**Visit note: programmable toy humanoid**

The customer is a toy brand that sells only online. It wants a programmable toy humanoid for children of five and up. The robot glides and shuffles across the floor as if it walked, steers, talks, shows moods and battery state on its face, and answers a hand waved in front of it. Most of the brand's returns are limbs broken in the parcel or forced by a child.

**What they need**
- 100,000 a year.
- Standing with feet together and arms down, it fits a carton insert 330 mm high, 170 mm wide and 110 mm deep. It weighs no more than 600 g.
- On tables and hard floors indoors it makes at least 0.15 m/s.
- It stays upright on an 8° slope, facing up or down.
- It plays for 1 hour, driving half of that time, and recharges within 3 hours.
- The brand packs its own USB Micro-B lead, whose plug body may measure 10.6 by 8.5 mm. It also packs its own infrared handset (940 nm, 38 kHz).
- The arms swing with the stride. A child can pose arms and head, and they stay where they are put. Forcing an arm over must break nothing.
- ASTM F963: 67 N pull on a hand, and 0.45 N m twist on head and hand.
- It works after a 1 m drop in its mailing carton.
- A parent or repairer can reach the battery with a screwdriver, and a child can't without one.

**Money:** it sells at about 60 dollars, so they want it landed at 14.

**Our side:** we have a toolroom, injection and blow moulding, vinyl casting, spray and pad printing, sewing and assembly lines. Regional suppliers do die casting, presswork, turning, wire goods, packaging and electronics.

---

### What the slope, the parcel and the child ask

The slope sets the stance. If the rear floor contact is 24.5 mm behind the hips, a mass centre above the hips may stand 24.5 / tan 8° = 174 mm high. A 300 mm humanoid with heavy feet can meet that.

The 67 N pull runs through wrist, elbow and shoulder into the torso. Every joint on that path needs a solid shoulder, not a snap or a spring.

### How it gets along

| Option | Sized at the brief's limits | Verdict |
|---|---|---|
| A servo at each leg joint | 600 g on one foot, 34.5 mm off centre, needs 5.9 N × 34.5 mm = 0.20 N m at the hip, and about ten servos | Too dear for a 14 dollar toy |
| One motor in the trunk, legs cranked, one-way rollers | Cheapest | Can't steer |
| Driven wheels in the feet, rigid legs | Two motors, steers | No walking look |
| Driven wheels in the feet, free legs linked together | Two motors, steers; pulsed in turn, the feet pull the legs into a stride | Chosen |

### A gearbox inside a shoe

Each foot holds a 130-frame brushed motor lying across it. At 8,000 rpm a 26 mm wheel needs about 64:1. Two stages of 8:1, even on 8-tooth pinions, would need a 64-tooth gear, 32 mm across at module 0.5, which is larger than the wheel. Three stages (8:32, 10:40, 10:40) fit, and the case clears the floor by about 1.2 mm.

- Speed: 8,000 / 64 = 125 rpm, and π × 26 × 125 / 60 = 170 mm/s.
- Torque: 0.45 mN m × 64 × 0.7 = 20 mN m running. The driver's 0.74 A limit gives 1.2 × 64 × 0.7 = 54 mN m.
- Grip: the drive wheels carry about 1.15 N a foot. At a friction near 1 they slip at 1.15 × 13 = 15 mN m, so a blocked robot spins its tyres and does not stall.
- Teeth: 54 mN m at a 10 mm pitch radius is 5.4 N. On 2.6 mm of face, with a form factor of 0.3, that is about 14 MPa, which acetal bears.

A worm would save two gears. At 35 per cent efficiency it gives only 10 mN m at the running current, less than the tyres can use.

Two idler rollers 51 mm behind the drive axle carry the other end of the foot. A steel block of 20 × 18.4 × 5 mm, about 14 g, keeps weight low in each foot.

### Legs that stride without motors

- A steel link from pelvis to shin bends the knee as the thigh swings. A second, from thigh to foot, keeps the sole level.
- A rocker in the pelvis lies in a fork on each hip crank, so the legs swing in opposition.
- A spring in the rocker's tail brings the feet together: 3 mm × 1.44 N/mm = 4.3 N, × 11 mm × 11.5 / 14.2 = 38 N mm at the hips. A foot moves 67 mm per radian of hip swing, so its tyres can pull about 1.15 N × 67 mm = 77 N mm and still open the stride.
- A slot in each thigh meets a 5 mm cross shaft at 12° either way.
- A 4.5 N spring at each knee holds the links' play to one side.

### Arms that swing, but give way

A link from each hip crank turns a crank on the shoulder. The hip pin moves 12.5 × sin 12° = 2.6 mm, which swings the arm about 15°.

A solid connection fails. A 20 N push at 100 mm is 2 N m, or 208 N on a pin 9.6 mm off the axis. That bends the pin's 4.1 mm root at over 400 MPa. So a toothed clutch joins crank and arm. On 45° teeth with a friction of 0.2, the spring slips near 6.9 N × 1.5 × 6.15 mm = 64 mN m, in steps of 7.5°.

The clutch spring must not hold the arm on. A 12.4 mm collar behind a 9.2 mm bearing takes a pull along the shoulder's axis: 67 N / 54 mm² = 1.2 MPa. With the arm hanging, the pull bends the hollow journal instead: 67 N × 14 mm on 61 mm³ is about 15 MPa. The wrist flange, less its slot and the pad's recess, bears on about 22 mm², or 3 MPa.

O-rings hold the arm's spread and the elbow. Rubber pads hold neck and wrists.

### Power, face and wires

A 600 mAh lithium pouch lies in the back, with 0.9 mm to swell, behind a screwed cover. Driving half the time draws 0.3 A on average, the face at most 0.15 A and the logic 0.05 A. That leaves 0.1 A for sound in one hour. The peak is 2 × 0.74 + 0.3 + 0.15 + 0.05 = 1.98 A, under the cell's 2.5 A trip.

The face is 26 lamps behind a smoked visor, with their own driver, so only four wires pass the neck. Two emitters and a 38 kHz receiver in the chest sense gestures, and the receiver also takes the handset's signals. Two wires run down each leg close to the pivots, through a window in the hip journal. No plug fits the socket of another job.

The charging recess is 11.6 mm wide, reaches 4.75 mm above the socket's middle and is open below. That leaves 0.5 mm round the largest plug.

### What each family is made of

At 100,000 a year moulds pay for themselves quickly, so the aim is simple moulds and few sorts of part.

| Pieces | Material | Process | What it asks of the shape |
|---|---|---|---|
| Helmet, trunk, limb and foot shells, hands, yokes, wheels, small covers | ABS | Injection moulding | 1.6 mm walls, halves that draw at the seam |
| Collar, trims, hand guards, feet | ABS, painted | Moulding, spraying | Trims are separate parts, so each colour ends at an edge |
| Visor | Smoked PC | Moulding, two slides | Two snap tabs |
| Gears, gear case, idler rollers, cranks, rocker, arm links and stems, spindles, clutch discs | Acetal | Moulding | Slides on steel with little grease; pressed or screwed, as it won't cement |
| Tyres, friction pads | TPE | Moulding | Tyres stretch on |
| Pad behind the cell | Adhesive foam | Die cutting | Flat |
| Leg links, ballast | Mild steel | Stamping, zinc | Flat |
| Pins, shafts, axles | C10C steel | Heading | Knurled where pressed |
| Springs | Spring steel | Coiling | Closed ends or hooks |
| Four boards | FR4 | Reflow | 1.2 mm thick |

Polypropylene shells would be cheaper, but paint and cement don't hold on them. Gearboxes, arm links, shoulder parts, ears and hand guards are the same left and right. Motors, cell, speaker, connectors, O-rings and 56 tapping screws are bought.

### Closing it up, and opening it again

1. Build each gearbox and press on its wheels.
2. Lay each leg in its open outer halves and close it from the inner side.
3. Join the legs on two shafts and close the pelvis round the rocker.
4. Build the arms and the head.
5. Lay the chest on its face in a nest. Lay in legs, arms and head, and spring each arm link aside over its crank pin.
6. Plug in, close the back with six screws and test.

For service the same six screws free the back. Slack in its leads lets it lie 50 mm off while still plugged in. Four more screws open the cell cover.

### Check against the brief

| Target | Verdict |
|---|---|
| 330 × 170 × 110 mm | Met: about 300 × 150 × 90 |
| 600 g | Estimated 490 g; to be weighed |
| 0.15 m/s | 0.17 gliding, at rated motor speed; less with the feet pulsed in turn. The mean in a stride and the speed at 3.0 V have to be worked out, and the gear ratio changed if short; to be tested on a low cell |
| 8° slope | Estimated 10° at worst, with both arms straight back; to be tested |
| 1 h play, 3 h charge | 600 mAh / 300 mA = 2 h plus the final taper; both to be tested |
| Plug, handset | Plug met; handset range to be tested |
| Talk, moods, hand wave, programming | Speaker, sensors and the lamps' mask are drawn, the lamps and circuits only specified; the controller's program isn't part of this design, and must be written |
| Arm swing, posing, forced arm | Swing met at about 15°; holding, slip and forcing against the stops to be tested |
| 67 N pull | Low pressures at wrist and shoulder; the elbow's windowed knuckle is still to be calculated; to be tested |
| 0.45 N m twist | To be tested; the wrist journal is slotted by its core, so its torsion must be calculated first, and the slot narrowed if it is too weak |
| 1 m drop | To be tested |
| Battery access | Met: screws only |
| 100,000 a year | The processes suit; not shown until mould cavities, cycle times and line hours are added up |
| 14 dollars | Not costed: parts, labour and freight to be priced before release; served by two motors, passive legs and shared mouldings |

The first two points stay open; the rest are trade-offs I accept:
- The legs have no clutch and the knees no stop of their own. The linkage bears an estimated 35 N at the foot. The brand must say what a leg has to take; for more, it needs a slip or a knee stop.
- Only the arm's swing has a clutch. Spread, elbow and wrist end on hard stops, and the arm must be set outward to pass the head. The stops' strength under a 20 N push isn't shown; any that would break must be thickened or given a clutch.
- Moves are timed without encoders, so paths drift.
- Nothing is sealed beyond the closed shells.
- 56 screws cost assembly time, but 34 of them keep the shells shut in the parcel.

design.py (build123d, millimetres) builds the pieces and their assembly, and ends with product, the parts list, where each made piece names the folder of its shop programs. Its other words: bodies: what moves as one, the first standing still; joins: how the copies of a body hold; joints: a tree, each at 0 in the pose drawn; stops: copies that meet at the end of a range; loops: pins that close a linkage; couples: gears, screws, belts and cables; followers: pushed along until they touch; rolls: how it runs on the floor; springs: their two ends; cables: drawn only; order: each copy with the way it comes from, and how far; show: about six seconds of the product at work; along: threaded on before the wire is fixed; yearly: how many are made in a year; spec: the ratings, loads, sizes and flows of such a product; drives: what moves each axis; tools: tool points with their payload. Part 1 of 4:

FILE: design.py
"""A programmable toy humanoid that glides and shuffles on a motor in each foot.

It faces -y, and its left is +x. Limbs are drawn for the left side, each about its own joint, and part at x = 0;
side is 1 for the outer half and -1 for the inner. Head and trunk part at y = 0; side is -1 in front.
"""

import math
from functools import cache
from typing import NamedTuple

from build123d import *


# ---------------------------------------------------------------- mouldings and fasteners
WALL = 1.6
RIB = 1.0
FLANK = 3  # degrees that a shell's flanks lean in from the seam
DRAFT = 0.7  # degrees on bosses, ribs and bores
PLAY = 0.2
PRESS = 0.04  # interference of pressed seats and plugs
KNURLED = 0.02  # interference of a moulded hub on a knurl, which carries the load
CEMENT = 0.1  # play of cemented pegs and seats
PAD, PAD_SQUEEZE = (4, 2.5, 1.5), 0.5  # rubber friction pad of neck and wrists: wide, deep, thick
RUN = 0.15  # play of a moulded journal or spigot
PIVOT_PLAY, EYE_PLAY = 0.1, 0.08  # play of a leg's steel pin in a moulded bore, and in a punched eye
DEEP = 45  # a boss or rib this long is sure to reach the shell
PIN, HIP_PIN = 3, 5  # pivot pins, and the two shafts across the pelvis
PIN_BOSS = 5.6
PEG = 2.6
PANEL_LINE, ENGRAVED = 0.6, 0.35  # width and depth of the lines on the armour


class Screw(NamedTuple):
    size: float
    length: float
    head: float
    pilot: float
    boss: float
    well: float


BIG = Screw(2.3, 8, 4.4, 1.85, 4.6, 5.0)
SMALL = Screw(2.0, 6, 3.8, 1.62, 4.0, 4.3)
LONG = SMALL._replace(length=8)
SPIGOT = 0.8  # a screw boss enters the other half this far

# ---------------------------------------------------------------- legs; points are (y, z)
HIP_Z = 154
HIP_RANGE = 12  # degrees each way
THIGH_X, SHIN_X, FOOT_X = 29.5, 31.5, 34.5  # the seams, from the robot's middle
KNEE = (-3, -54.5)  # from the hip
ANKLE = (15, -62)  # from the knee
ANKLE_Z = 38.43  # soles flat in a stride
THIGH_LINK_TOP = (-9.5, -10.5)  # on the pelvis, from the hip
THIGH_LINK_FOOT = (-12, -15)  # on the shin, from the knee
SHIN_LINK_TOP = (5.5, 2)  # on the thigh, from the knee
SHIN_LINK_FOOT = (-20, 4)  # on the foot, from the ankle
LINK_THICK, LINK_WIDE, LINK_EYE, LINK_TOP_EYE = 1.5, 4, 6.4, 8.6  # steel strip
THIGH_LINK_X, KNEE_SPRING_X = 28, 31.2  # their planes, from the robot's middle
# 0.5 N/mm and 4.5 N, 10 mm from the knee: the two hold the links' play shut against a start or stop of 2 m/s2
KNEE_SPRING, KNEE_WIRE, KNEE_COILS, KNEE_FREE = 4.2, 0.5, 24, 17.5
KNEE_ANCHOR, ANCHOR_PEG, ANCHOR_POST = (-12, -38), 2.4, 4  # on the thigh, from the hip
LINK_PIN_LENGTH, KNEE_PIN_LENGTH, ANKLE_PIN_LENGTH = 12, 30, 34
LINK_SHAFT_LENGTH, HIP_SHAFT_LENGTH, SHAFT_LEAD = 70, 72, 1

# z, front, rear, outer flank, inner flank
THIGH_ROWS = [(-52.5, -26, 9.5, 15, 13), (-49.5, -28.5, 11, 17, 14.7), (-36, -27.7, 12.5, 16.7, 14.9), (-21, -25, 13, 15.2, 14.4), (-15.5, -23.2, 13, 14.3, 9.4), (-6, -19.7, 13, 12.3, 9.4), (3, -14.3, 12, 10.3, 9.4), (9, -9, 9.3, 8.7, 9), (12, -4.5, 5, 7, 7.5)]
THIGH_PLATE, THIGH_PLATE_THICK = [(-7.5, 5.5, 2), (6.5, 4.5, 2), (7, -34, 3), (2, -42.5, 3), (-14, -42.5, 3), (-18.6, -35, 4), (-17, -20), (-13, -5)], 1.4
THIGH_PANEL, THIGH_PANEL_FROM = [(-23, -6.2), (-12.6, -6.2), (-6.6, 6), (-16, 6)], 6.8  # sunk in the front bevel, outward from this far off the seam
THIGH_PEGS = [(-2, -12), (-6, -38)]
THIGH_VENTS = [((-9, -22), (2, -17)), ((-10, -27), (2, -22)), ((-10.5, -32), (2, -27))]
THIGH_SCREWS = [(6.3, -10), (5.5, -37)]
THIGH_FACE = 9.6  # the pad for the hip crank, from the seam
TONGUE_ROWS = [(-63, -18.2, 4), (-59.5, -22.3, 7.4), (-55.5, -23.4, 8.8), (-51, -22.3, 9), (-46, -20.5, 8.5)]  # z, front, rear
TONGUE_HALF, KNUCKLE_STEP, KNUCKLE_SHORT = 9.5, 0.9, 3.2  # the middle of the tongue stands out as a knuckle
HIP_HUB, HIP_PAD, HIP_SEAT, HIP_BOLT_RADIUS = 13, 16.6, 2, 4.6
HIP_BOLTS, HIP_PEG = [(HIP_BOLT_RADIUS, 0), (-HIP_BOLT_RADIUS, 0)], (0, -HIP_BOLT_RADIUS)
HIP_WINDOW = (4.8, 3.5, 7.1)  # wide, from and to above the hip: the motor lead's plug passes
HIP_STOP_WALL = 1.8  # round the slot for the link shaft

SHIN_ROWS = [(-59.3, -17, 30.5, 21.3, 17.6), (-49, -20.3, 33.3, 21.5, 18.4), (-38, -20.7, 33, 20.5, 18.8), (-23, -22, 24.8, 18.2, 17.9), (-11, -25.2, 17.3, 17.4, 18), (-7.5, -25.5, 15.4, 16.9, 17.5), (-4.2, -22.5, 12.8, 13.8, 14.2)]
SHIN_SCREWS = [(-13, -43), (11.5, -20), (22, -43)]
SHIN_JOINT = 3  # where the screw bosses meet, outside the seam
SHIN_VENTS = [((3, -25), (3, -40)), ((9, -28), (9, -41)), ((15, -32), (15, -42))]
SHIN_BROW, SHIN_BROW_HALF, SHIN_BROW_RISE = (-9.5, -5.8), 10.5, 0.5  # a raised facet under the knee, from z to z
KNEE_HUB, KNEE_HUB_FACE = 18, 17.2
ANKLE_HUB, ANKLE_HUB_FACE, ANKLE_HALF = 27, {1: 23.2, -1: 19.4}, 11
HUB_RING = 0.9
GUARD_NOTCH_HALF, GUARD_NOTCH_TOP = 11.2, -49.2

# z, toe, heel, half width
FOOT_ROWS = [(2.5, -62, 20.6, 22.2), (8, -65.8, 22.3, 25), (16, -66.5, 22.3, 25.2), (25, -63.6, 21.3, 23.8), (31, -57.8, 20.3, 21.8), (36, -49.6, 19, 19.3), (39, -43.6, 17.8, 17)]
FOOT_FLOOR, FOOT_TOP = FOOT_ROWS[0][0], FOOT_ROWS[-1][0]
TOE_EDGE = [(-54.6, 38), (-52, 26.5, 7), (-47.5, 20.3, 5), (-35, 18, 6), (-27, 8.8, 3), (26, 8.8)]
TOE_CAP = [(-70, 38), *TOE_EDGE, (26, 4.6), (-70, 4.6)]
TOE_CAP_RISE = 0.6
FOOT_PANEL_LINE = [(-46, 28.3), (-34, 26.5, 3), (-25.8, 18.5, 3), (5, 18.5), (5, 17.5), (-26.2, 17.5, 4), (-34.5, 25.5, 2), (-46, 27.3)]
INSTEP_LINE = (-47.2, 32)  # across the instep at y, down to z
FOOT_POST_ROWS = [(34, -27, 9), (43, -26.5, 8.5), (47.5, -24.5, 5)]  # z, front, rear
FOOT_SCREWS = [(-57.5, 15), (11.5, 17.5)]
GUARD_HALF, GUARD_FRONT, GUARD_REAR, GUARD_TOP = 9.6, -42, -27.6, 49.3
GUARD_WINDOW = (-39, -29.5, 6.9)  # from y, to y, half width

# ---------------------------------------------------------------- foot drives; points are (y, z) from the floor under the ankle
MODULE = 0.5
STAGES = [(8, 32), (10, 40), (10, 40)]  # 64:1
SHIFT, BACKLASH = 0.45, 0.1
WHEEL = 26
TYRE_THICK, TYRE_STRETCH, WHEEL_WIDE, WHEEL_X = 2, 0.7, 5, 14.8
AXLE = (-38.5, WHEEL / 2)
TRAIN_ANGLES = (20, -12, -10)  # from the axle back to the motor
SHAFT, GEAR_SHAFT_LENGTH, AXLE_LENGTH = 2, 9.5, 39
AXLE_JOURNAL, AXLE_STEP = 2.5, 0.4  # between its shoulders the axle is thicker than the knurls on its ends
MOTOR_CAN, MOTOR_FLATS, MOTOR_LONG, MOTOR_BOSS, MOTOR_SHAFT_OUT = 20, 15, 25, 6.15, 9.5  # standard 130 frame (FA-130)
MOTOR_X = 4.8  # its face, and the gear case's floor
CASE_FLOOR, CASE_RIM, COVER_TOP = 6.4, 12.9, 14.3
CASE_WALL, GEAR_ROOM, SLEEVE_LONG = 1.0, 0.4, 11
FIRST_PLANE, SECOND_PLANE, GEAR_WIDE = 6.9, 9.9, 2.2
GEARBOX_EYE_HALF = CASE_FLOOR
FOOT_JOINT = GEARBOX_EYE_HALF + SPIGOT + 0.05
GEARBOX_SCREWS = [(-34.2, 28), (-15.5, 25.2), (2.2, 13)]
IDLER_SIZE, IDLER_WIDE, IDLER_X, IDLER_AXLE_LENGTH = 12, 4.6, 7.6, 31
IDLER = (12.5, IDLER_SIZE / 2)
SOLE_FRONT, SOLE_REAR, SOLE_HALF, SOLE_THICK = -49, 19, 13.8, 1.3
SOLE_LEDGE, SOLE_LEDGE_TOP = (-26, -18), 5.6
BALLAST, BALLAST_HALF, BALLAST_CORNER = (-10, 10, 25.8, 30.8), 9.2, 2.5  # y, y, z, z

# ---------------------------------------------------------------- shoulders; x runs out along the shoulder's axis
SHOULDER_X, SHOULDER_Z, SHOULDER_TILT = 34.3, 222, 18
ARM_LINK_X, ARM_LINK_WIDE, ARM_LINK_THICK = 11.4, 4, 2.6  # the links' plane, from the robot's middle, and their section
# x, half width, top
CAP_ROWS = [(-0.5, 15.2, 17.8), (9, 16.8, 18.4), (18, 16.6, 16.3), (26, 15.1, 11.4), (32.5, 12.6, 4.3)]
CAP_THICK, CAP_HEM = 1.6, -19
CAP_EDGE = [(0.3, 24), (0.9, -14), (2.8, -14), (11, -8.6, 10), (19, -4.4, 14), (29.2, -1.4, 4), (29.7, 24)]  # (x, z)
YOKE_EDGE = [(-3, -8.6), (4.5, -8.6), (7.5, -10.4), (12.5, -10.4, 4), (20, -7, 14), (27.2, -4.4, 4), (29.6, 1), (36, 1.5)]
CAP_RIM, CAP_RIM_RISE = [(2, -16), (4, -10), (10, -5.6, 10), (18.4, -1.7, 16), (26.8, 0.9, 3), (27.4, 22), (34, 22), (34, -16)], 0.55
CAP_PEGS = (14.5, 4.6)  # x, y
JOURNAL, SPINDLE_SQUARE, SPINDLE_FACE, SQUARE_THICK = 9, 12, 2.1, 2.2
SHOULDER_WEBS = (9, 4.2)  # above and below the journal
THRUST_COLLAR = (12.4, -4.6, -2.8)  # diameter, from, to: it takes a pull on the arm
CRANK_FACE, CRANK_BACK, CRANK_DISC, CRANK_SEAT, CRANK_THROW, CRANK_PIN = -7.7, -9.7, 14.6, 6.4, 9.6, 3.4
CLUTCH_TEETH, CLUTCH_DEPTH, CLUTCH_INSIDE, CLUTCH_THICK = 48, 0.35, 5.2, 1.6
SPINDLE_SHAFT, SPINDLE_FLATS, SPINDLE_END = 5.2, 4, -19.4
CLUTCH_SPRING, CLUTCH_WIRE, CLUTCH_FREE = 7.6, 0.7, 11.5
WASHER_SIZE, WASHER_THICK = 8, 0.6
STEM_PIVOT = (13, -2.6)  # (x, z)
STEM, STEM_EYE, STEM_EYE_HALF, STEM_NECK = 9.4, 9.6, 3, 7
STEM_LUG, STEM_LUG_HALF, STEM_LUG_LEAN, STOP_RIB = 11.5, 3.5, 18, 2.4  # its reach, half width and outward lean
STEM_TAIL = (4.4, 2.75, -24)  # half across, half along, end
O_RING, O_RING_GAP = (5, 1.5), 1.2  # bore and cord; squeezed by a fifth
YOKE_JOINT = STEM_EYE_HALF + O_RING_GAP + SPIGOT
SPREAD_RANGE = (8, 42)  # sideways from hanging plumb

# ---------------------------------------------------------------- arms; z, front, rear, outer flank, inner flank
UPPER_ARM_ROWS = [(-27, -9.5, 10, 12.2, 10.5), (-19.3, -13.8, 10, 12.2, 11), (-15.2, -11.4, 8.6, 9.8, 9.2), (-12.8, -7.3, 6.8, 6.4, 6.6)]
UPPER_ARM_TOP = UPPER_ARM_ROWS[-1][0]
UPPER_ARM_SCREW, UPPER_ARM_JOINT = (6.2, -21), SPIGOT + 0.05
ELBOW_DROP, ELBOW_BARREL, ELBOW_OUTER, ELBOW_INNER, KNUCKLE_HALF = 33.4, 16, 11.6, 11, 5
ELBOW_RANGE, ELBOW_JOURNAL, ELBOW_LUG = (0, 60), 6.6, (5.8, 60, 3)  # the two lugs' radius, angle and depth
ELBOW_JOINT = KNUCKLE_HALF + PLAY + SPIGOT  # the screw seats hard here
ELBOW_RING, ELBOW_RING_GAP = (7, 1.5), 1.3  # squeezed by an eighth: about 25 N, and 0.1 N m at the elbow
FOREARM_ROWS = [(-41, -4.4, 14, 11, 8.3), (-29, -8.8, 14.3, 13, 10.4), (-15.5, -11.6, 13.8, 13.6, 12.8), (-8.5, -6.6, 10.5, 10.6, 10.3)]
FOREARM_END = FOREARM_ROWS[0][0]
FOREARM_SCREW = (1.5, -28.5)
FOREARM_VENTS = [((1, -24 - 4.5 * k), (8, -19.5 - 4.5 * k)) for k in range(3)]
WRIST_Y, WRIST_JOURNAL, WRIST_FLANGE, WRIST_BEARING = 4.8, 8, 10.2, 3.2
WRIST_LUG, WRIST_LUG_HIGH = (7.1, 3), 3  # its reach and width
WRIST_RANGE = 90
HAND_HALF = 8
PALM = [(-6.2, -2, 1.6), (6.2, -2, 2), (10, -8, 6), (12.4, -15.5, 8), (10.6, -28.5, 2), (2, -28.5, 2), (1.8, -23, 6), (-0.5, -16, 6), (-8.3, -10.5, 2)]  # (x, z)
FINGERS = [(9, -26, 1.5), (7.4, -31, 3), (4.8, -35.2, 2), (-8.8, -36.8, 1.3), (-9.8, -33.4, 1.3), (-5.6, -30.6, 4), (1, -29.2, 1.6), (3, -26, 1)]
THUMB = [(-7.6, -8, 1.4), (-16, -16.3, 2.5), (-13.3, -22, 4), (-7.6, -28.6, 1.3), (-5.4, -26, 1.3), (-7.6, -22, 2), (-9, -17.3, 2), (-3, -11.5, 1.4)]
KNUCKLE = (3.2, -28.4)
FINGER_GAPS = (-4, 0, 4)
# z, inner side, outer side, half depth, corner radius
HAND_GUARD_ROWS = [(-0.3, -7.6, 7.4, 8.7, 3), (-2, -9, 8.9, 9.5, 3.4), (-5, -10.4, 10.8, 9.9, 3.4), (-9, -11, 12.6, 10.1, 3.4), (-13, -11.2, 13.9, 10.2, 3.4), (-17, -11.3, 14.4, 10.3, 3.2), (-27, -11.5, 14.6, 10.5, 3)]
HAND_GUARD_EDGE = [(-13, -4), (-9.7, -10.4, 4), (-4.8, -13, 6), (-0.6, -16, 2), (11.8, -16), (12, -24), (22, -24)]

# ---------------------------------------------------------------- head; points are (x, z)
# z, half width, depth in front, depth behind
HEAD_ROWS = [(240, 13, 15.5, 11), (242.5, 21.3, 24.3, 17), (249, 28.4, 30, 22.6), (258, 32.2, 33.2, 27.2), (268, 33, 33.6, 29.5), (279, 31.3, 31.4, 29.4), (288, 27, 25.6, 25.4), (294, 20, 17.8, 18.4), (296.9, 11, 9.3, 10)]
HEAD_FULL = 2.55
CRESTS = [(66, 6.5, 2), (47, 6, 2.2), (31, 4.5, 1.2)]  # slope from the ears' axis, radius, height
CREST_RISE = [(0, 1), (7, 0.95), (13, 0.8), (18, 0.45), (22, -0.1)]  # from the seam, in shares of that height
RIVETS, RIVET = [(28.9, 263), (28.8, 259.5), (28.3, 256), (27.4, 252)], 2
VISOR = [(0, 289.6, 100), (23.6, 287.3, 9), (28, 266, 60), (25.3, 248, 9), (0, 239.4, 55)]
VISOR_TOP, VISOR_CHIN, VISOR_LAND = 289.1, 242.5, 1
FACE_FLOOR, VISOR_THICK, VISOR_SUNK, VISOR_TAB = -15, 1.5, 0.3, 3
HEAD_SCREWS = [(x, z) for x in (-19.5, 19.5) for z in (254, 280)]
EAR_Z, EAR_SEAT, EAR_FACE, EAR_SIZE, EAR_LENS, EAR_FLOOR, EAR_NECK = 267.5, 31.9, 36.6, 21, 13.4, 1.8, 8.4
NECK, NECK_FLANGE, NECK_LUG, NECK_RANGE = 16, 21, (12, 2), 30  # the lug's reach and radius
FACE_Z, FACE_HALF, FACE_HIGH, FACE_Y, MASK_THICK, MASK_SEAT = 265.5, 17.5, 16.5, -19.5, 3, 1.2
FACE_SCREWS = [(-13.2, 256), (13.2, 256)]
FACE_PLUG = (0, 276)
EYE_X, EYE_Z, EYE_PITCH = 9, 273.5, (4.6, 4)
MOUTH = [(-6, 257.5), (-2, 257.5), (2, 257.5), (6, 257.5), (-4, 254.3), (0, 254.3), (4, 254.3), (0, 251.1)]
FACE_DOTS = [(side * EYE_X + i * EYE_PITCH[0], EYE_Z + j * EYE_PITCH[1]) for side in (-1, 1) for j in (1, 0, -1) for i in (-1, 0, 1)] + MOUTH
BOARD = 1.2  # thickness of all circuit boards

# ---------------------------------------------------------------- trunk; z, half width, depth in front, depth behind; points are (x, z)
TORSO_ROWS = [(178, 26.8, 22, 19.2), (186, 31.2, 24.4, 22.5), (196, 35.2, 26, 24.5), (207, 38.7, 27.3, 25), (222, 34.1, 26.3, 25), (232, 30.9, 22.5, 22), (238, 28.6, 15, 16)]
TORSO_BOTTOM, TORSO_TOP = TORSO_ROWS[0][0], TORSO_ROWS[-1][0]
# z, half width of the face, of its root, depth at the edge, in the middle
BREAST_ROWS = [(191.5, 12, 17, 23.8, 25), (196.8, 13.5, 20, 30.3, 32), (203, 20.5, 27.5, 29.5, 32.7), (211, 25.8, 32, 28.3, 32.8), (222, 23.8, 29.3, 27, 31.3), (231, 20, 25, 23.6, 28), (237.3, 18, 22, 14.5, 16.5)]
RIB_CAGE = [(9.5, 197), (17.5, 185.6), (30, 189.8), (34.3, 200), (28, 208)]
CHEST_CHANNEL = [(0, 231), (9.2, 231), (7.2, 215.5), (9.3, 211.5), (9.3, 204.5), (6.2, 200.5), (5.6, 197.6), (0, 197.6)]
CHEST_KEEL = [(0, 232), (7.3, 232), (5.4, 215), (7.4, 211), (7.4, 205), (4.4, 201), (3.9, 197), (0, 197)]  # stands in the channel
BELLY = [(0, 195.3), (6.8, 195.3, 4), (10.4, 186.5, 3), (6.8, 179.3), (3.9, 170.6, 0.8), (0, 170.6)]
BELLY_FACE, BELLY_LINE, KEY_Z, KEY_SIZE = -27.6, 179.5, 186.8, 10.4
KEY_FREE, KEY_TRAVEL = 0.3, 0.3  # before it meets the switch, and the switch's own
PORT_Z, PORT_PITCH, PORT_FACE = 208, 11.5, -33.4
PORTS = [(-PORT_PITCH, 7.8, 5.3), (0, 9.8, 6.6), (PORT_PITCH, 7.8, 5.3)]  # x, outside, inside
BADGE = [(0, 223), (4.5, 223, 0.8), (3.8, 215, 0.8), (0, 215)]
BADGE_FACE, BEZEL_PLATE, BEZEL_STEP = -32.2, -27, 24
COLLAR = [(0, 240), (20.8, 240), (20.3, 237), (18.5, 233.8, 6), (9, 231.2, 20), (5.6, 230.8), (4.4, 224.2), (0, 224.2)]
COLLAR_NOTCH = [(4.2, -20.4), (9.5, -14)]  # (x, y)
COLLAR_PEGS = [(-11, 233.8), (11, 233.8)]
WAIST_TRIM = [(10.6, 179.6), (16.6, 179.2), (45, 178.7), (45, 192), (30.3, 189.3), (17.3, 185.1), (11.4, 186.3)]
WAIST_GEM = [(17.6, 180.6), (23.8, 179.8), (29.3, 187)]
WAIST_LINES = [((15.7, 178.6), (16.5, 186)), ((26, 178.4), (32, 190))]
WAIST_PEGS = [(13.6, 182.6), (18.4, 182.3)]
TRIM = 1.2
NECK_RING, NECK_GUARD = (29, 1.7), [(12.5, 237), (22.8, 241.6, 1.2), (27.6, 237)]  # diameter and height; a ridge behind each side of the head
BACK_PACK, PACK_FACE = [(0, 236), (17, 236, 3), (24.8, 226.5, 3), (24.8, 185.6, 1), (0, 185.6)], 31
USB_HOUSING = [(-9.6, 179.7), (9.6, 179.7), (9.6, 192), (-9.6, 192)]
TORSO_SCREWS = [((sign * x, z), joint) for x, z, joint in ((24, 184.8, SPIGOT + 0.05), (29.5, 201, -10), (19, 231, -10)) for sign in (1, -1)]

PELVIS_ROWS = [(138.4, 15.6, 13.5, 13.5), (145, 18.7, 18, 17.4), (153, 19.3, 20.3, 19), (171, 19.3, 19.3, 17.5)]
BELT_ROWS = [(167.3, 26, 19.8, 18.6), (171, 27.2, 20.3, 19), (173.3, 25, 20, 18), (180.2, 24.2, 19.7, 17)]
WAIST_RESTS = {-1: ((6.5, 11.5), 14.5), 1: ((12.6, 17), 12)}  # from x to x, and how near the seam
WAIST_OPENING = [(19.6, -15, 8), (20.2, 0), (19.6, 12.5, 8)]  # (x, y)
PELVIS_SCREWS, PELVIS_JOINT = [(-18.5, 173.6), (18.5, 173.6)], -8
APRON_ROWS = [(146, 6, 10, 17.5, 18.3), (152, 9, 14.5, 19.4, 20.9), (163, 15.5, 18.2, 20, 22.4), (169, 14, 20, 20.8, 23.4), (178, 11, 16, 20.6, 21.2)]
PELVIS_PLATE = [(0, 147.8), (5, 147.8), (7.4, 150.8), (8, 158), (12, 162.6), (19.6, 162.9), (18.6, 167.6), (33, 167.8), (33, 172.6), (16, 173), (12.6, 176.7), (6.7, 176.7), (4.2, 170), (0, 170)]
PELVIS_BADGE = [(0, 158), (7.6, 158), (11.8, 163.4), (7, 168), (5.2, 168), (3.8, 165.8), (0, 165.8)]
PELVIS_PANEL = [(0, 144.5), (8, 144.5), (14, 152), (14.6, 162.4), (0, 162.4)]
PELVIS_PEGS = [(-6, 164.5), (6, 164.5)]

# the walking linkage in the pelvis
HIP_CRANK_X, HIP_CRANK_THICK, HIP_THROW, FORK_PRONG = 13, 2.4, 12.5, 3.2
ROCKER_Y, ROCKER_ARM, ROCKER_BALL, ROCKER_THICK, ROCKER_TAIL, ROCKER_POST = 11.5, HIP_CRANK_X + HIP_CRANK_THICK / 2, 4, 2.8, 11, 5
LINK_GUIDE_Z = (174.4, 177.5)
# The centring spring lies in a window of the rocker's tail and one of the pelvis, and is squeezed either way: 1.44 N/mm, 4.3 N in the middle.
CENTRING_SPRING, CENTRING_WIRE, CENTRING_COILS, CENTRING_FREE, CENTRING_WINDOW = 3.6, 0.45, 9, 13, 10
CENTRING_Y, CENTRING_Z = ROCKER_Y + (ROCKER_THICK + PLAY) / 2, HIP_Z + ROCKER_TAIL

# ---------------------------------------------------------------- electrics; points are (x, z)
SENSOR_Y, SENSOR_OUTLINE = -18.5, [(0, 214), (16.5, 214, 2), (16.5, 192, 2), (8.5, 182.2, 2), (0, 182.2)]
SENSOR_SCREWS, SENSOR_PLUG = [(-12, 199.4), (12, 199.4)], (0, 187)
LEAD, LEAD_HOLE, LEAD_PITCH, EMITTER_LIFT, RECEIVER_LIFT = 0.6, 0.8, 2.54, 4.4, 4
RECEIVER_BODY, RECEIVER_DROP = (5, -4.3, 2.65, 2.8), 5.8  # TSOP382: wide, bottom and top from its lens, thick; its leads are bent square this far below the lens
SWITCH_SIZE, SWITCH_BODY, SWITCH_HIGH = 6, 3.5, 5
MAIN_Y, MAIN_HALF, MAIN_LOW, MAIN_HIGH = -13, 22.5, 192, 227
MAIN_SCREWS = [(-19.3, 209), (19.3, 209)]
MOTOR_PLUGS = [(18, 195.7), (-18, 195.7)]
MAIN_SENSOR_PLUG, CELL_PLUG, CHARGE_PLUG, SPEAKER_PLUG, MAIN_FACE_PLUG = ((0, z) for z in (195.8, 202.8, 209.5, 216.3, 223))
SCREW_HOLE = 2.2
CELL, CELL_Y, CELL_Z, FOAM = (43, 25, 7), 16.9, 200.5, 5.5  # 702540 pouch with its protection board
CELL_SWELL, COVER_THICK = 0.9, 1.2  # room in front of the cell, and the cover that shuts it in
WIRE_BAY = (5.6, 4, 197)  # half width, front and bottom of the bay for the slack of the back's leads
FOAM_PAD, FOAM_CORNER = (34, 12), 2
SPEAKER, SPEAKER_DEEP, SPEAKER_RIM, SPEAKER_MAGNET, SPEAKER_Z = 28, 5, 2.2, 13, 220.3
SPEAKER_TAGS = [(4, 10.5), (8, 8)]  # from its middle
CLAMP_SCREWS, CLAMP_THICK = [(-18, SPEAKER_Z), (18, SPEAKER_Z)], 1.6
USB_Z, USB_HALF, USB_LONG, USB_MOUTH = 182.3, 7.3, 12, 24.6
USB_SCREWS = [(-9.3, USB_Z + BOARD), (9.3, USB_Z + BOARD)]
USB_PADS = [(-1.3, 2), (1.3, 2)]  # (x, y) from the board's inner edge
USB_MIDDLE = USB_Z + BOARD + 1.3
USB_PLUG, USB_PLUG_PLAY = (10.6, 8.5), 0.5  # the largest body of a USB 2.0 Micro-B plug, and the room round it
USB_RECESS_HALF, USB_RECESS_TOP = USB_PLUG[0] / 2 + USB_PLUG_PLAY, USB_MIDDLE + USB_PLUG[1] / 2 + USB_PLUG_PLAY


class Connector(NamedTuple):
    wide: float
    deep: float
    high: float
    mated: float
    pitch: float


# top entry; no plug fits the socket of another job
XH3, PH2, BLADE2 = Connector(9.9, 5.75, 7, 9.8, 2.5), Connector(5.9, 4.5, 6, 8, 2), Connector(4.25, 3.2, 4.2, 5.9, 1.25)  # JST XH and PH, Molex PicoBlade
GH2, GH4, GH6 = (Connector(3.25 + 1.25 * ways, 4.25, 4.05, 7.3, 1.25) for ways in (2, 4, 6))  # JST GH
WIRE, CELL_WIRE = 0.9, 1.3  # 28 and 24 AWG

STRIDE = 10.5
LIFT, SPREAD, ELBOW_BEND, WRIST_TURN = (-3.75, -3.75), (9.5, 22.5), (8, 0), (16, -20)  # the lift sits in a notch of the clutch

# ---------------------------------------------------------------- sculpting and moulding features

X, Y, Z = Vector(1, 0, 0), Vector(0, 1, 0), Vector(0, 0, 1)


def sin(angle):
    return math.sin(math.radians(angle))


def cos(angle):
    return math.cos(math.radians(angle))


def tan(angle):
    return math.tan(math.radians(angle))


def polar(radius, angle, about=(0, 0)):
    return about[0] + radius * cos(angle), about[1] + radius * sin(angle)


def limb_section(at, front, rear, high, nose, tail, crown=0.5, blend=2.0):
    """Half a limb from its front seam to its rear seam; nose and tail are its bevels (along, up)."""
    left, right = front + (high - nose[1]) * tan(FLANK), rear - (high - tail[1]) * tan(FLANK)
    a, b = left + nose[0], right - tail[0]
    return at, [(front, 0, 0), (left, high - nose[1], blend), (a, high - crown, blend), ((a + b) / 2, high, 0), (b, high - crown, blend), (right, high - tail[1], blend), (rear, 0, 0)]


def even_section(at, half, *corners):
    """A section that is the same left and right: its half width at the seam, then corners (across, up, blend) to the middle."""
    right = [(half, 0, 0), *corners]
    return at, [(-u, v, r) for u, v, r in right if u] + right[::-1]


def oval_section(at, half, high, full=2.5, centre=0):
    """Half an oval; full is 2 for an ellipse and more for a squarer one."""
    quarter = [(cos(a) ** (2 / full), sin(a) ** (2 / full)) for a in (9, 23, 38, 52, 67, 81)]
    at, points = even_section(at, half, *((half * c - high * s * (1 - s) * tan(FLANK), high * s, 0) for c, s in quarter), (0, high, 0))
    return at, [(u + centre, v, r) for u, v, r in points]


def skin(rows, along, across, pull, inset=0.0, creases=(), lean=(2, 2), through=(False, False)):
    """A half body lofted through rows, standing on its seam plane; inset shrinks it by a wall.

    It is smooth but for the rows named in creases. Its ends lean in by lean degrees; an end marked in through stays open."""
    slope = {0: tan(lean[0]), len(rows) - 1: -tan(lean[1])}
    net = [[Vector(at + slope.get(i, 0) * v, u, v) for u, v, _ in points] for i, (at, points) in enumerate(rows)]
    count, width = len(net), len(net[0])
    facing = {(i, j): (net[i + 1][j + 1] - net[i][j]).cross(net[i + 1][j] - net[i][j + 1]).normalized() for i in range(count - 1) for j in range(width - 1)}

    def sunk(i, j):
        normals = [tuple(facing[k, m]) for k in (i - 1, i) for m in (j - 1, j) if (k, m) in facing]
        end = (inset if i == 0 else -inset) * (-1 if through[i > 0] else 1)
        move = [0.0, 0.0, 0.0]
        for _ in range(25):
            short = [inset - sum(a * b for a, b in zip(n, move)) for n in normals]
            move = [move[k] + sum(s * n[k] for s, n in zip(short, normals)) / len(normals) for k in range(3)]
            move[2] *= 0 < j < width - 1
            if i in slope:
                move[0] = end + slope[i] * move[2]
        return net[i][j] + Vector(*move)

    def curve(i):
        points = [sunk(i, j) for j in range(width)] if inset else net[i]
        poles = []
        for j, (point, (*_, blend)) in enumerate(zip(points, rows[i][1])):
            if blend:
                before, after = points[j - 1] - point, points[j + 1] - point
                back = min(max(blend - 0.5 * inset, 0.4 * blend), 0.4 * before.length, 0.4 * after.length)
                poles += [point + before.normalized() * back, point, point + after.normalized() * back]
            else:
                poles.append(point)
        knots = [0] * 3 + list(range(len(poles) - 2)) + [len(poles) - 3] * 3
        return Edge.make_bspline([along * p.X + across * p.Y + pull * p.Z for p in poles], knots, 3)

    curves, breaks = [curve(i) for i in range(count)], [0, *creases, count - 1]
    walls = [face for a, b in zip(breaks, breaks[1:]) for face in Shell.make_loft([Wire([c]) for c in curves[a : b + 1]], ruled=b == a + 1).faces()]
    chords = [Edge.make_line(c @ 0, c @ 1) for c in (curves[0], curves[-1])]
    ends = [Face(Wire([c, chord])) for c, chord in zip((curves[0], curves[-1]), chords)]
    seam = [edge for face in walls for edge in face.edges() if abs((edge @ 0.5).dot(pull)) < 1e-4]
    return Solid(Shell([*walls, *ends, Face(Wire([*seam, *chords]))])).fix()


def spot(axis, at, height):
    """A point given by its two other coordinates, in the order x, y, z, and its height along axis."""
    first, second = [v for v in (X, Y, Z) if not v.dot(axis)]
    return first * at[0] + second * at[1] + axis * height


def turned(axis, at, *steps):
    """A body of revolution through steps (height along axis, diameter)."""
    side = spot(axis, (1, 0), 0)
    points = [spot(axis, at, h) + side * (d / 2) for h, d in [(steps[0][0], 0), *steps, (steps[-1][0], 0)]]
    return Solid.revolve(Face(Wire.make_polygon(points)), 360, Axis(spot(axis, at, 0), axis))


def post(axis, at, diameter, start, end, draft=0.0):
    """A round post of that diameter at start, which widens toward end by draft."""
    return turned(axis, at, (start, diameter), (end, diameter + 2 * abs(end - start) * tan(draft)))


def outline(axis, corners, height, grow=0.0):
    """A closed outline through corners (a, b) or (a, b, radius), moved outward by grow."""
    flat = [Vector(c[0], c[1]) for c in corners]
    turn = math.copysign(1, sum(p.cross(q).Z for p, q in zip(flat, flat[1:] + flat[:1])))
    marks = []
    for k, corner in enumerate(corners):
        into, out = (flat[k] - flat[k - 1]).normalized(), (flat[(k + 1) % len(flat)] - flat[k]).normalized()
        point = flat[k] + (into + out).cross(Z) * (turn * grow / (1 + into.dot(out)))
        if len(corner) > 2 and corner[2]:
            radius = max(corner[2] + grow * math.copysign(1, turn * into.cross(out).Z), 0.1)
            half = into.get_angle(out) / 2
            back, inward = radius * tan(half), (out - into).normalized()
            marks.append([point - into * back, point + inward * (radius / cos(half) - radius), point + out * back])
        else:
            marks.append([point])
    marks = [[spot(axis, (p.X, p.Y), height) for p in mark] for mark in marks]
    edges = []
    for mark, following in zip(marks, marks[1:] + marks[:1]):
        if len(mark) == 3:
            edges.append(Edge.make_three_point_arc(*mark))
        if (following[0] - mark[-1]).length > 1e-6:
            edges.append(Edge.make_line(mark[-1], following[0]))
    return Wire(edges)


def slab(axis, corners, start, end, draft=0.0, grow=0.0):
    """An outline extruded from start to end, widening by draft."""
    if not draft:
        return Solid.extrude(Face(outline(axis, corners, start, grow)), axis * (end - start))
    return Solid.make_loft([outline(axis, corners, start, grow), outline(axis, corners, end, grow + abs(end - start) * tan(draft))], ruled=True)


def oblong(a0, a1, b0, b1, radius=0):
    return [(a0, b0, radius), (a1, b0, radius), (a1, b1, radius), (a0, b1, radius)]


def stadium(start, end, width):
    """The corners of a round-ended bar between two centres."""
    way = (Vector(*end) - Vector(*start)).normalized() * (width / 2)
    side = way.cross(Z)
    return [(p.X, p.Y, width / 2) for p in (Vector(*start) - way + side, Vector(*end) + way + side, Vector(*end) + way - side, Vector(*start) - way - side)]


def both_sides(corners):
    """A whole outline from the corners of its right half."""
    return [*corners, *((-a, *rest) for a, *rest in corners[::-1] if a)]


def block(x0, x1, y0, y1, z0, z1):
    return slab(Z, oblong(x0, x1, y0, y1), z0, z1)


def ring(axis, at, *steps):
    """A hollow body of revolution with the closed profile steps (height along axis, diameter)."""
    side = spot(axis, (1, 0), 0)
    return Solid.revolve(Face(Wire.make_polygon([spot(axis, at, h) + side * (d / 2) for h, d in steps])), 360, Axis(spot(axis, at, 0), axis))


def taper(length):
    """What a diameter gains by draft over that length."""
    return 2 * abs(length) * tan(DRAFT)


def rib(pull, corners, tip=0.0):
    """A rib or pad that rises from the shell and ends at tip."""
    return slab(pull, corners, tip, tip + DEEP, DRAFT)


def screw_boss(pull, at, tip, screw, length=22, cored=None):
    """A boss for a tapping screw, with a lead-in; it is cored down to the shell, or only that deep."""
    bore = [(tip + 0.4, screw.pilot), (tip + (cored or length), screw.pilot - 0.8 * taper(cored or length))]
    solid = [(tip + cored, 0), (tip + length, 0)] if cored else []
    return ring(pull, at, (tip, screw.size + 0.1), *bore, *solid, (tip + length, screw.boss + taper(length)), (tip + 0.3, screw.boss), (tip, screw.boss - 0.6))


def screw_sleeve(pull, at, joint, screw):
    """The sleeve round a screw's well; the other half's boss meets it at joint."""
    return post(pull, at, screw.well + 2.3, joint - SPIGOT, joint + DEEP, DRAFT)


def screw_well(pull, at, joint, screw):
    """Socket for the boss, clearance hole, and the well in which the head sinks."""
    socket, hole = screw.boss + RUN, screw.size + 0.3
    return turned(pull, at, (joint - SPIGOT - 0.01, socket + 0.3), (joint - SPIGOT + 0.3, socket), (joint, socket), (joint, hole), (joint + WALL, hole), (joint + WALL, screw.well), (joint + DEEP, screw.well + taper(DEEP)))


def pin_socket(pull, at, tip, floor, pin=PIN, boss=PIN_BOSS, length=26, play=PIVOT_PLAY):
    """A boss with a blind seat for a steel pin, cored on behind the seat's floor; with a negative play the pin is pressed in."""
    seat = pin + play - 0.8 * taper(1.5)  # it has its size 1.5 mm off the floor
    mouth = seat + 0.8 * taper(floor - tip - 0.3)
    return ring(pull, at, (tip, mouth + 0.6), (tip + 0.3, mouth), (floor, seat), (floor, 0.62 * pin), (tip + length, 0.62 * pin - 0.8 * taper(tip + length - floor)), (tip + length, boss + taper(length)), (tip, boss))


def leg_socket(side, at, tip, floor):
    """A leg's pins are pressed into its outer half by their knurled ends, and the inner half slips over them."""
    return pin_socket(X * side, at, tip, floor, play=-KNURLED if side > 0 else PIVOT_PLAY)


def arc_slot(centre_radius, start, end, width):
    """The outline of a curved slot about the origin; its round ends are centred at the angles start and end."""
    def at(radius, angle, about=(0, 0)):
        return (*polar(radius, angle, about), 0)

    inner, outer, middle = centre_radius - width / 2, centre_radius + width / 2, (start + end) / 2
    arcs = [
        (at(outer, start), at(outer, middle), at(outer, end)),
        (at(outer, end), at(width / 2, end + 90, polar(centre_radius, end)), at(inner, end)),
        (at(inner, end), at(inner, middle), at(inner, start)),
        (at(inner, start), at(width / 2, start - 90, polar(centre_radius, start)), at(outer, start)),
    ]
    return Face(Wire([Edge.make_three_point_arc(*arc) for arc in arcs]))


def sector(radius, start, end):
    return [(0, 0), *(polar(radius, start + (end - start) * k / 6) for k in range(7))]


def halved(solid, pull):
    """What lies on the pull's side of the seam."""
    return solid.split(Plane(origin=(0, 0, 0), z_dir=pull))


def hollow(room, pull, *fittings):
    """Shells the part in hand by its room, and leaves bosses and ribs standing in it."""
    add(room.cut(*fittings) if fittings else room, mode=Mode.SUBTRACT)
    for fitting in fittings:
        box = fitting.bounding_box()
        if min(box.min.dot(pull), box.max.dot(pull)) < -0.01:
            add(halved(fitting, -pull))


def cut(*tools):
    add(list(tools), mode=Mode.SUBTRACT)


def opposite(part):
    """The same piece for the robot's right side."""
    with BuildPart() as other:
        add(mirror(part, Plane.YZ, mode=Mode.PRIVATE))
    return other.part


def swing(point, angle):
    """A point (y, z) of a limb that is swung forward by angle."""
    return point[0] * cos(angle) + point[1] * sin(angle), point[1] * cos(angle) - point[0] * sin(angle)


def plus(*points):
    return tuple(map(sum, zip(*points)))


def root(function, low, high):
    for _ in range(50):
        middle = (low + high) / 2
        low, high = (middle, high) if (function(middle) > 0) == (function(low) > 0) else (low, middle)
    return low


def wedge(axis, pull, low, high, reach=25):
    """The room between two levels on axis, whose faces lean together each way from the seam."""
    fall, across = reach * tan(DRAFT), axis.cross(pull)
    corners = [(low, 0), (low + fall, reach), (high - fall, reach), (high, 0), (high - fall, -reach), (low + fall, -reach)]
    return Solid.extrude(Face(Wire.make_polygon([axis * h + pull * v - across * 60 for h, v in corners])), across * 120)


def flange(axis, pull, at, diameter, low, high):
    """A round flange that lies across the parting, with draft on both faces."""
    return post(axis, at, diameter, low - 1, high + 1) & wedge(axis, pull, low, high)


def pillow(axis, corners, back, front, bevel=1.0):
    """An outline drafted both ways from the parting at 0, with bevelled edges."""
    levels = [(back, bevel), (back + bevel, 0), (0, 0), (front - bevel, 0), (front, bevel)]
    levels = [level for k, level in enumerate(levels) if k == 2 or abs(level[0]) > 0.05]
    return Solid.make_loft([outline(axis, corners, h, -abs(h) * tan(1) - less) for h, less in levels], ruled=True)


def peg(pull, at, tip, base):
    """A peg with a lead-in, which is cemented in a hole of size PEG."""
    return turned(pull, at, (tip, PEG - 0.6), (tip + 0.3, PEG - CEMENT), (base, PEG - CEMENT))


# ---------------------------------------------------------------- legs


@cache
def thigh_skin(side, inset=0.0):
    rows = []
    for z, front, rear, outer, inner in THIGH_ROWS:
        long = rear - front
        rows.append(limb_section(z, front, rear, outer, (min(5, long / 6), 5), (min(4, long / 6), 4), 0.6, 2.5) if side > 0 else limb_section(z, front, rear, inner, (min(4, long / 6), 3), (min(3, long / 6), 3), 0.1, 1.8))
    return skin(rows, Z, Y, X * side, inset, creases=(1, 3, 4))


def tongue_face(side):
    return TONGUE_HALF + side * (SHIN_X - THIGH_X)


@cache
def thigh_form(side, inset=0.0):
    """The thigh with its knee tongue, scooped out round the shin's hub."""
    pull = X * side
    tongue = skin([limb_section(z, front + KNUCKLE_STEP, rear, tongue_face(side) - 0.1, (1.5, 1.2), (1.5, 1.2), 0, 1.2) for z, front, rear in TONGUE_ROWS], Z, Y, pull, inset)
    if not inset:
        tongue += skin([limb_section(z + 0.2, front, front + 4, tongue_face(side) - KNUCKLE_SHORT, (0.5, 0.5), (0.5, 0.5), 0, 0.5) for z, front, _ in TONGUE_ROWS], Z, Y, pull)
    scoop = post(pull, KNEE, KNEE_HUB + 1 + 2 * inset, tongue_face(side) - inset, 25, 2)
    return thigh_skin(side, inset) - scoop + tongue


def thigh_opening(side):
    """The way for links and wires through the tongue."""
    return slab(X * side, oblong(-19.3, 5.6, -70, -57.8), 5 + side, -1, 2)


def thigh_fittings(side):
    pull, centre = X * side, side * (SHIN_X - THIGH_X)
    bearing = ring(pull, KNEE, (centre + 2.5, PIN + 0.25), (centre + 12, PIN + 0.05), (centre + 12, PIN_BOSS + 0.3), (centre + 2.5, PIN_BOSS))
    middle = plus(KNEE, [v / 2 for v in SHIN_LINK_TOP])
    web = slab(pull, stadium(plus(middle, (-0.4, 1.1)), plus(middle, (0.4, -1.1)), 2), centre + 2.7, centre + 12, DRAFT)
    return [bearing, web, leg_socket(side, plus(KNEE, SHIN_LINK_TOP), centre + LINK_THICK / 2 + PLAY, centre + LINK_PIN_LENGTH / 2 + PLAY)]


def knee_bore(side):
    return post(X * side, KNEE, PIN + PIVOT_PLAY, tongue_face(side) - WALL - 2.5, 25)


@cache
def make_thigh_outer_left():
    with BuildPart() as thigh:
        add(thigh_form(1))
        shaft_seat = pin_socket(X, (0, 0), 2, HIP_SHAFT_LENGTH / 2 - THIGH_X + 0.5, HIP_PIN, HIP_PIN + 3)
        shaft_stop = rib(X, stadium(swing(THIGH_LINK_TOP, HIP_RANGE), swing(THIGH_LINK_TOP, -HIP_RANGE), 1.2), LINK_SHAFT_LENGTH / 2 - THIGH_X + 0.6)
        hook, tip = KNEE_SPRING_X - THIGH_X + KNEE_WIRE, THIGH_LINK_X + LINK_THICK / 2 + PLAY - THIGH_X  # the link runs past the peg's tip, and keeps the spring on it
        anchor = turned(X, KNEE_ANCHOR, (tip, ANCHOR_PEG - 0.6), (tip + 0.3, ANCHOR_PEG), (hook, ANCHOR_PEG), (hook, ANCHOR_POST), (25, ANCHOR_POST + taper(25 - hook)))
        hollow(thigh_form(1, WALL), X, *thigh_fittings(1), shaft_seat, shaft_stop, anchor, *(screw_boss(X, at, 0, BIG) for at in THIGH_SCREWS))
        cut(thigh_opening(1), knee_bore(1), *(post(X, at, PEG, 10, 20) for at in THIGH_PEGS))
        cut(slab(X, THIGH_PANEL, THIGH_PANEL_FROM, 20, DRAFT) - thigh_skin(1, ENGRAVED))
    return thigh.part

@cache
def make_thigh_inner_left():
    """The ends of its deep slot stop the hip on the link shaft. Until that shaft is in, the knee spring holds the link's eye in the hood, in line with the slot."""
    radius, angle = math.hypot(*THIGH_LINK_TOP), math.degrees(math.atan2(*THIGH_LINK_TOP[::-1])) % 360
    ends = [angle + way * (HIP_RANGE - math.degrees(PLAY / radius)) for way in (-1, 1)]
    slot, link_face = HIP_PIN + 2 * PLAY, THIGH_X - THIGH_LINK_X + LINK_THICK / 2 + PLAY
    wide, low, high = HIP_WINDOW

    def slot_prism(width, start, end):
        return Solid.make_loft([(Plane.YZ.offset(-level) * arc_slot(radius, *ends, width + grow)).outer_wire() for level, grow in ((start, 0), (end, taper(end - start)))], ruled=True)

    top, cradle = polar(radius, ends[0]), LINK_TOP_EYE + 2 * PLAY
    hood = ring(-X, top, (0.3, cradle + 0.5), (0.6, cradle + 0.1), (link_face, cradle), (link_face, cradle - 1), (12, cradle - 1), (12, cradle + 2.6), (0.3, cradle + 2.3))
    hood &= slab(-X, [plus(top, p) for p in sector(10, 50, 170)], 0, 13, DRAFT)
    with BuildPart() as thigh:
        add(thigh_form(-1))
        add(post(-X, (0, 0), HIP_PAD, THIGH_FACE, 8.5, 10))
        seat = post(-X, (0, 0), HIP_PAD, THIGH_FACE - HIP_SEAT, 12)
        stop = slot_prism(slot + 2 * HIP_STOP_WALL, link_face, 12)
        hollow(thigh_form(-1, WALL), -X, *thigh_fittings(-1), seat, stop, hood, *(screw_sleeve(-X, at, 0, BIG) for at in THIGH_SCREWS))
        cut(thigh_opening(-1), knee_bore(-1), slot_prism(slot, link_face - 0.01, 11), *(screw_well(-X, at, 0, BIG) for at in THIGH_SCREWS))
        with BuildSketch(Plane.YZ.offset(-6.5)):
            Circle((HIP_PIN + PIVOT_PLAY) / 2)
            with Locations(*HIP_BOLTS):
                Circle(SMALL.size / 2 + 0.15)
            with Locations((0, (low + high) / 2)):
                RectangleRounded(wide, high - low, 0.5)
            with Locations(HIP_PEG):  # takes the crank's clocking peg
                Circle(PEG / 2 + 0.05)
        extrude(amount=-4, mode=Mode.SUBTRACT)
    return thigh.part


def hip_stop_steel():
    """The cavity's blade that forms the slot for the link shaft."""
    return slab(-X, stadium(swing(THIGH_LINK_TOP, HIP_RANGE), swing(THIGH_LINK_TOP, -HIP_RANGE), HIP_PIN + 2), THIGH_X - THIGH_LINK_X + LINK_THICK / 2 + PLAY, 20)


@cache
def make_thigh_plate_left():
    """Louvred armour on the thigh's flank."""
    with BuildPart() as plate:
        add(thigh_skin(1, -THIGH_PLATE_THICK) & slab(X, THIGH_PLATE, 22, 5, 3))
        cut(thigh_skin(1, -0.05), post(X, (0, 0), 4.4, 8, 20, 3), *(slab(X, stadium(a, b, 2), 9, 20) for a, b in THIGH_VENTS))
        add([peg(X, at, tip, 20) & thigh_skin(1, -THIGH_PLATE_THICK / 2) for at, tip in zip(THIGH_PEGS, (11, 14))])
    return plate.part


def make_thigh_plate_right():
    return opposite(make_thigh_plate_left())


def make_thigh_outer_right():
    return opposite(make_thigh_outer_left())


def make_thigh_inner_right():
    return opposite(make_thigh_inner_left())


@cache
def shin_skin(side, inset=0.0):
    rows = [limb_section(z, front, rear, outer if side > 0 else inner, (4.5, 4), ((rear - front) / 7, 6), 1, 2.5) for z, front, rear, outer, inner in SHIN_ROWS]
    return skin(rows, Z, Y, X * side, inset, creases=(1, 4, 5), lean=(1, 2))


def foot_offset(side):
    return side * (FOOT_X - SHIN_X)


@cache
def shin_form(side, inset=0.0):
    """The shin with its knee and ankle hubs."""
    pull, face = X * side, ANKLE_HUB_FACE[side] - inset
    knee = turned(pull, (0, 0), (0, KNEE_HUB + 0.4 - 2 * inset), (KNEE_HUB_FACE - inset, KNEE_HUB - 0.8 - 2 * inset))
    ankle = turned(pull, ANKLE, (0, ANKLE_HUB + 0.4 - 2 * inset), (face - 2.5, ANKLE_HUB - 0.6 - 2 * inset), (face, ANKLE_HUB - 3.4 - 2 * inset))
    return shin_skin(side, inset).fuse(knee, ankle)


def shin_openings(side):
    """Room for the thigh's tongue, the foot's post and the instep guard."""
    pull, offset = X * side, foot_offset(side)
    knee = slab(pull, [(-21, -9.6), (4, -9.6), (12.6, -5.6), (12.6, 12), (-21, 12)], TONGUE_HALF + PLAY, -1, 1)
    ankle = slab(pull, oblong(-21, 36, -80, -54), ANKLE_HALF + PLAY + offset, -1, 1)
    notch = slab(pull, oblong(-25, -16.5, -70, GUARD_NOTCH_TOP), GUARD_NOTCH_HALF + offset, -1, 3)
    sole = slab(pull, [(-13.8, -70), (-13.8, -56), (1, -56), (1, -70)], 13 + 1.7 * (1 + side), -1, 1)
    return [knee, ankle, notch, sole]


def hub_trim(pull, at, face, outer, inner, centre):
    """The raised ring and button on a hub."""
    return [ring(pull, at, (face - 0.2, outer), (face + HUB_RING, outer - 1.2), (face + HUB_RING, inner + 0.6), (face - 0.2, inner)), ring(pull, at, (face - 0.2, centre), (face + 0.7, centre - 0.8), (face + 0.7, 0.45 * centre), (face - 0.2, 0.4 * centre))]


LINK_SEATS = {-1: THIGH_LINK_X - LINK_THICK / 2 - PLAY, 1: KNEE_SPRING_X + KNEE_WIRE}  # the thigh link and the spring's hook lie between the shin's bosses
LINK_PIN_X = sum(LINK_SEATS.values()) / 2


def shin_half(side, *fittings):
    pull, offset = X * side, foot_offset(side)
    add(shin_form(side))
    add(shin_skin(side, -SHIN_BROW_RISE) & slab(pull, oblong(-28, -22.5, *SHIN_BROW), SHIN_BROW_HALF, 0, 2))
    add(hub_trim(pull, (0, 0), KNEE_HUB_FACE, KNEE_HUB - 1.4, 11.5, 7.5) + hub_trim(pull, ANKLE, ANKLE_HUB_FACE[side], ANKLE_HUB - 4.2, 16, 10.5))
    knee = leg_socket(side, (0, 0), TONGUE_HALF + PLAY, KNEE_PIN_LENGTH / 2 + PLAY)
    ankle = leg_socket(side, ANKLE, ANKLE_HALF + PLAY + offset, ANKLE_PIN_LENGTH / 2 + PLAY + offset)
    tip = side * (LINK_SEATS[side] - SHIN_X)
    link = leg_socket(side, THIGH_LINK_FOOT, tip, side * (LINK_PIN_X - SHIN_X) + LINK_PIN_LENGTH / 2 + PLAY)
    y, z = THIGH_LINK_FOOT
    gusset = rib(pull, oblong(y - 0.55, y + 0.55, z - 9, z - 2.4), max(tip + 1, 0.2))
    hollow(shin_form(side, WALL), pull, knee, ankle, link, gusset, *fittings)
    cut(*shin_openings(side))


@cache
def make_shin_outer_left():
    with BuildPart() as shin:
        shin_half(1, *(screw_boss(X, at, SHIN_JOINT, BIG) for at in SHIN_SCREWS))
        cut(*(slab(X, stadium(a, b, 2.6), 12, 25) - shin_skin(1, 0.6) for a, b in SHIN_VENTS))
    return shin.part


@cache
def make_shin_inner_left():
    with BuildPart() as shin:
        shin_half(-1, *(screw_sleeve(-X, at, -SHIN_JOINT, BIG) for at in SHIN_SCREWS))
        cut(*(screw_well(-X, at, -SHIN_JOINT, BIG) for at in SHIN_SCREWS))
    return shin.part


def make_shin_outer_right():
    return opposite(make_shin_outer_left())


def make_shin_inner_right():
    return opposite(make_shin_inner_left())


def link_eyes(length, top_pin=PIN, top_eye=LINK_EYE):
    """A link's eyes from the top down: level, hole and outside."""
    return [(0, top_pin + EYE_PLAY, top_eye), (-length, PIN + EYE_PLAY, LINK_EYE)]


def link_corners(eyes):
    """A strip with a round end at each eye, along y."""
    right = []
    for (level, _, size), way in zip(eyes, (1, -1)):
        half = size / 2
        right += [(half, level + way * half, half - 0.1), (half, level - way * 0.42 * half, 2), (LINK_WIDE / 2, level - way * (1.42 * half - LINK_WIDE / 2 + 1), 2)][::way]
    return both_sides(right)


def steel_link(eyes):
    with BuildPart() as link:
        with BuildSketch():
            add(Face(outline(Z, link_corners(eyes), 0)))
            for level, hole, _ in eyes:
                with Locations((0, level)):
                    Circle(hole / 2, mode=Mode.SUBTRACT)
        extrude(amount=LINK_THICK)
    return link.part


THIGH_LINK_LENGTH = math.dist(THIGH_LINK_TOP, plus(KNEE, THIGH_LINK_FOOT))
SHIN_LINK_LENGTH = math.dist(SHIN_LINK_TOP, plus(ANKLE, SHIN_LINK_FOOT))
THIGH_LINK_EYES, SHIN_LINK_EYES = link_eyes(THIGH_LINK_LENGTH, HIP_PIN, LINK_TOP_EYE), link_eyes(SHIN_LINK_LENGTH)


def make_thigh_link():
    """From the pelvis to the shin: it bends the knee as the thigh swings."""
    return steel_link(THIGH_LINK_EYES)


def make_shin_link():
    """From the thigh to the foot: it keeps the sole level with the pelvis."""
    return steel_link(SHIN_LINK_EYES)


def steel_pin(diameter, length, lead=0.3):
    with BuildPart() as pin:
        Cylinder(diameter / 2, length)
        chamfer(pin.edges().filter_by(GeomType.CIRCLE), lead)
    return pin.part


def make_link_pin():
    return steel_pin(PIN, LINK_PIN_LENGTH)


def make_knee_pin():
    return steel_pin(PIN, KNEE_PIN_LENGTH)


def make_ankle_pin():
    return steel_pin(PIN, ANKLE_PIN_LENGTH)


def make_hip_shaft():
    return steel_pin(HIP_PIN, HIP_SHAFT_LENGTH, SHAFT_LEAD)


def make_link_shaft():
    return steel_pin(HIP_PIN, LINK_SHAFT_LENGTH, SHAFT_LEAD)


@cache
def foot_skin(side, inset=0.0):
    rows = [(z, [(toe, 0, 0), (toe + 1.6, 0.58 * wide, 6), (toe + 11.5, wide, 9), (toe + 0.5 * (heel - toe), wide, 0), (heel - 14, 0.97 * wide, 8), (heel - 1.2, 0.68 * wide, 5), (heel, 0, 0)]) for z, toe, heel, wide in FOOT_ROWS]
    return skin(rows, Z, Y, X * side, inset, creases=(1,), lean=(1, 1))


def foot_scoop(side, inset=0.0):
    return post(X * side, (0, ANKLE_Z), ANKLE_HUB + 1.4 + 2 * inset, ANKLE_HALF - inset, 30, 2)


@cache
def foot_form(side, inset=0.0):
    """The shoe, scooped out round the shin's hub, and the post that stands inside the shin."""
    ankle_post = skin([limb_section(z, front, rear, ANKLE_HALF - 0.1, (1.5, 1.2), (1.5, 1.2), 0, 1.2) for z, front, rear in FOOT_POST_ROWS], Z, Y, X * side, inset)
    return foot_skin(side, inset) - foot_scoop(side, inset) + ankle_post


def foot_openings(side):
    """Windows for the sole plate, the drive wheel, the instep guard, and the link and wires."""
    pull = X * side
    sole = slab(pull, oblong(SOLE_FRONT - 0.1, SOLE_REAR + 0.1, -2, 4.6), SOLE_HALF + 0.1, -1, 1)
    wheel = slab(pull, oblong(AXLE[0] - 11, AXLE[0] + 11, -2, 4.8), WHEEL_X + WHEEL_WIDE + 0.6, -1, 1)
    guard = slab(pull, oblong(*GUARD_WINDOW[:2], FOOT_TOP - 2.2, FOOT_TOP + 2), GUARD_WINDOW[2], -1, 1)
    link = slab(pull, oblong(-23.2, -3.5, 45.5, 52), 6, -1, 1)
    return [sole, wheel, guard, link]


def foot_half(side, *fittings):
    pull, centre = X * side, side * (SHIN_X - FOOT_X)
    add(foot_form(side))
    cut(slab(pull, [(-70, 38), *TOE_EDGE[:-1], (-70, 8.8)], -1, 30, 1, 1.1) - foot_skin(side, 0.45) - block(-30, 30, -80, 30, 0, 10))
    add(foot_skin(side, -TOE_CAP_RISE) - foot_skin(side, 1) & slab(pull, TOE_CAP, 30, 0, 1))
    cut(slab(pull, FOOT_PANEL_LINE, 18, 28) - foot_skin(side, ENGRAVED))
    cut(slab(pull, oblong(INSTEP_LINE[0], INSTEP_LINE[0] + PANEL_LINE, INSTEP_LINE[1], FOOT_TOP), -1, 28, DRAFT) - foot_skin(side, ENGRAVED))
    bearing = ring(pull, (0, ANKLE_Z), (5, PIN + 0.25), (12, PIN + 0.05), (12, PIN_BOSS + 0.3), (5, PIN_BOSS))
    link = leg_socket(side, plus((0, ANKLE_Z), SHIN_LINK_FOOT), centre + LINK_THICK / 2 + PLAY, centre + LINK_PIN_LENGTH / 2 + PLAY)
    idler = pin_socket(pull, IDLER, IDLER_X + IDLER_WIDE + PLAY, IDLER_AXLE_LENGTH / 2 + PLAY, SHAFT, 4.4, 12, RUN)
    groove = rib(pull, oblong(*SOLE_LEDGE, SOLE_LEDGE_TOP + 0.15, SOLE_LEDGE_TOP + 0.15 + RIB), COVER_TOP + 0.2)
    y0, y1, z0, z1 = BALLAST
    pocket = slab(pull, oblong(y0, y1, z0, z1), 6, 28, DRAFT, 0.1 + RIB) - slab(pull, oblong(y0, y1, z0, z1), ANKLE_HALF - WALL + 0.1, 5, DRAFT, 0.03)
    hollow(foot_form(side, WALL), pull, bearing, link, idler, groove, pocket, *fittings)
    cut(*foot_openings(side), post(pull, (0, ANKLE_Z), PIN + PIVOT_PLAY, ANKLE_HALF - WALL - 0.5, 25))
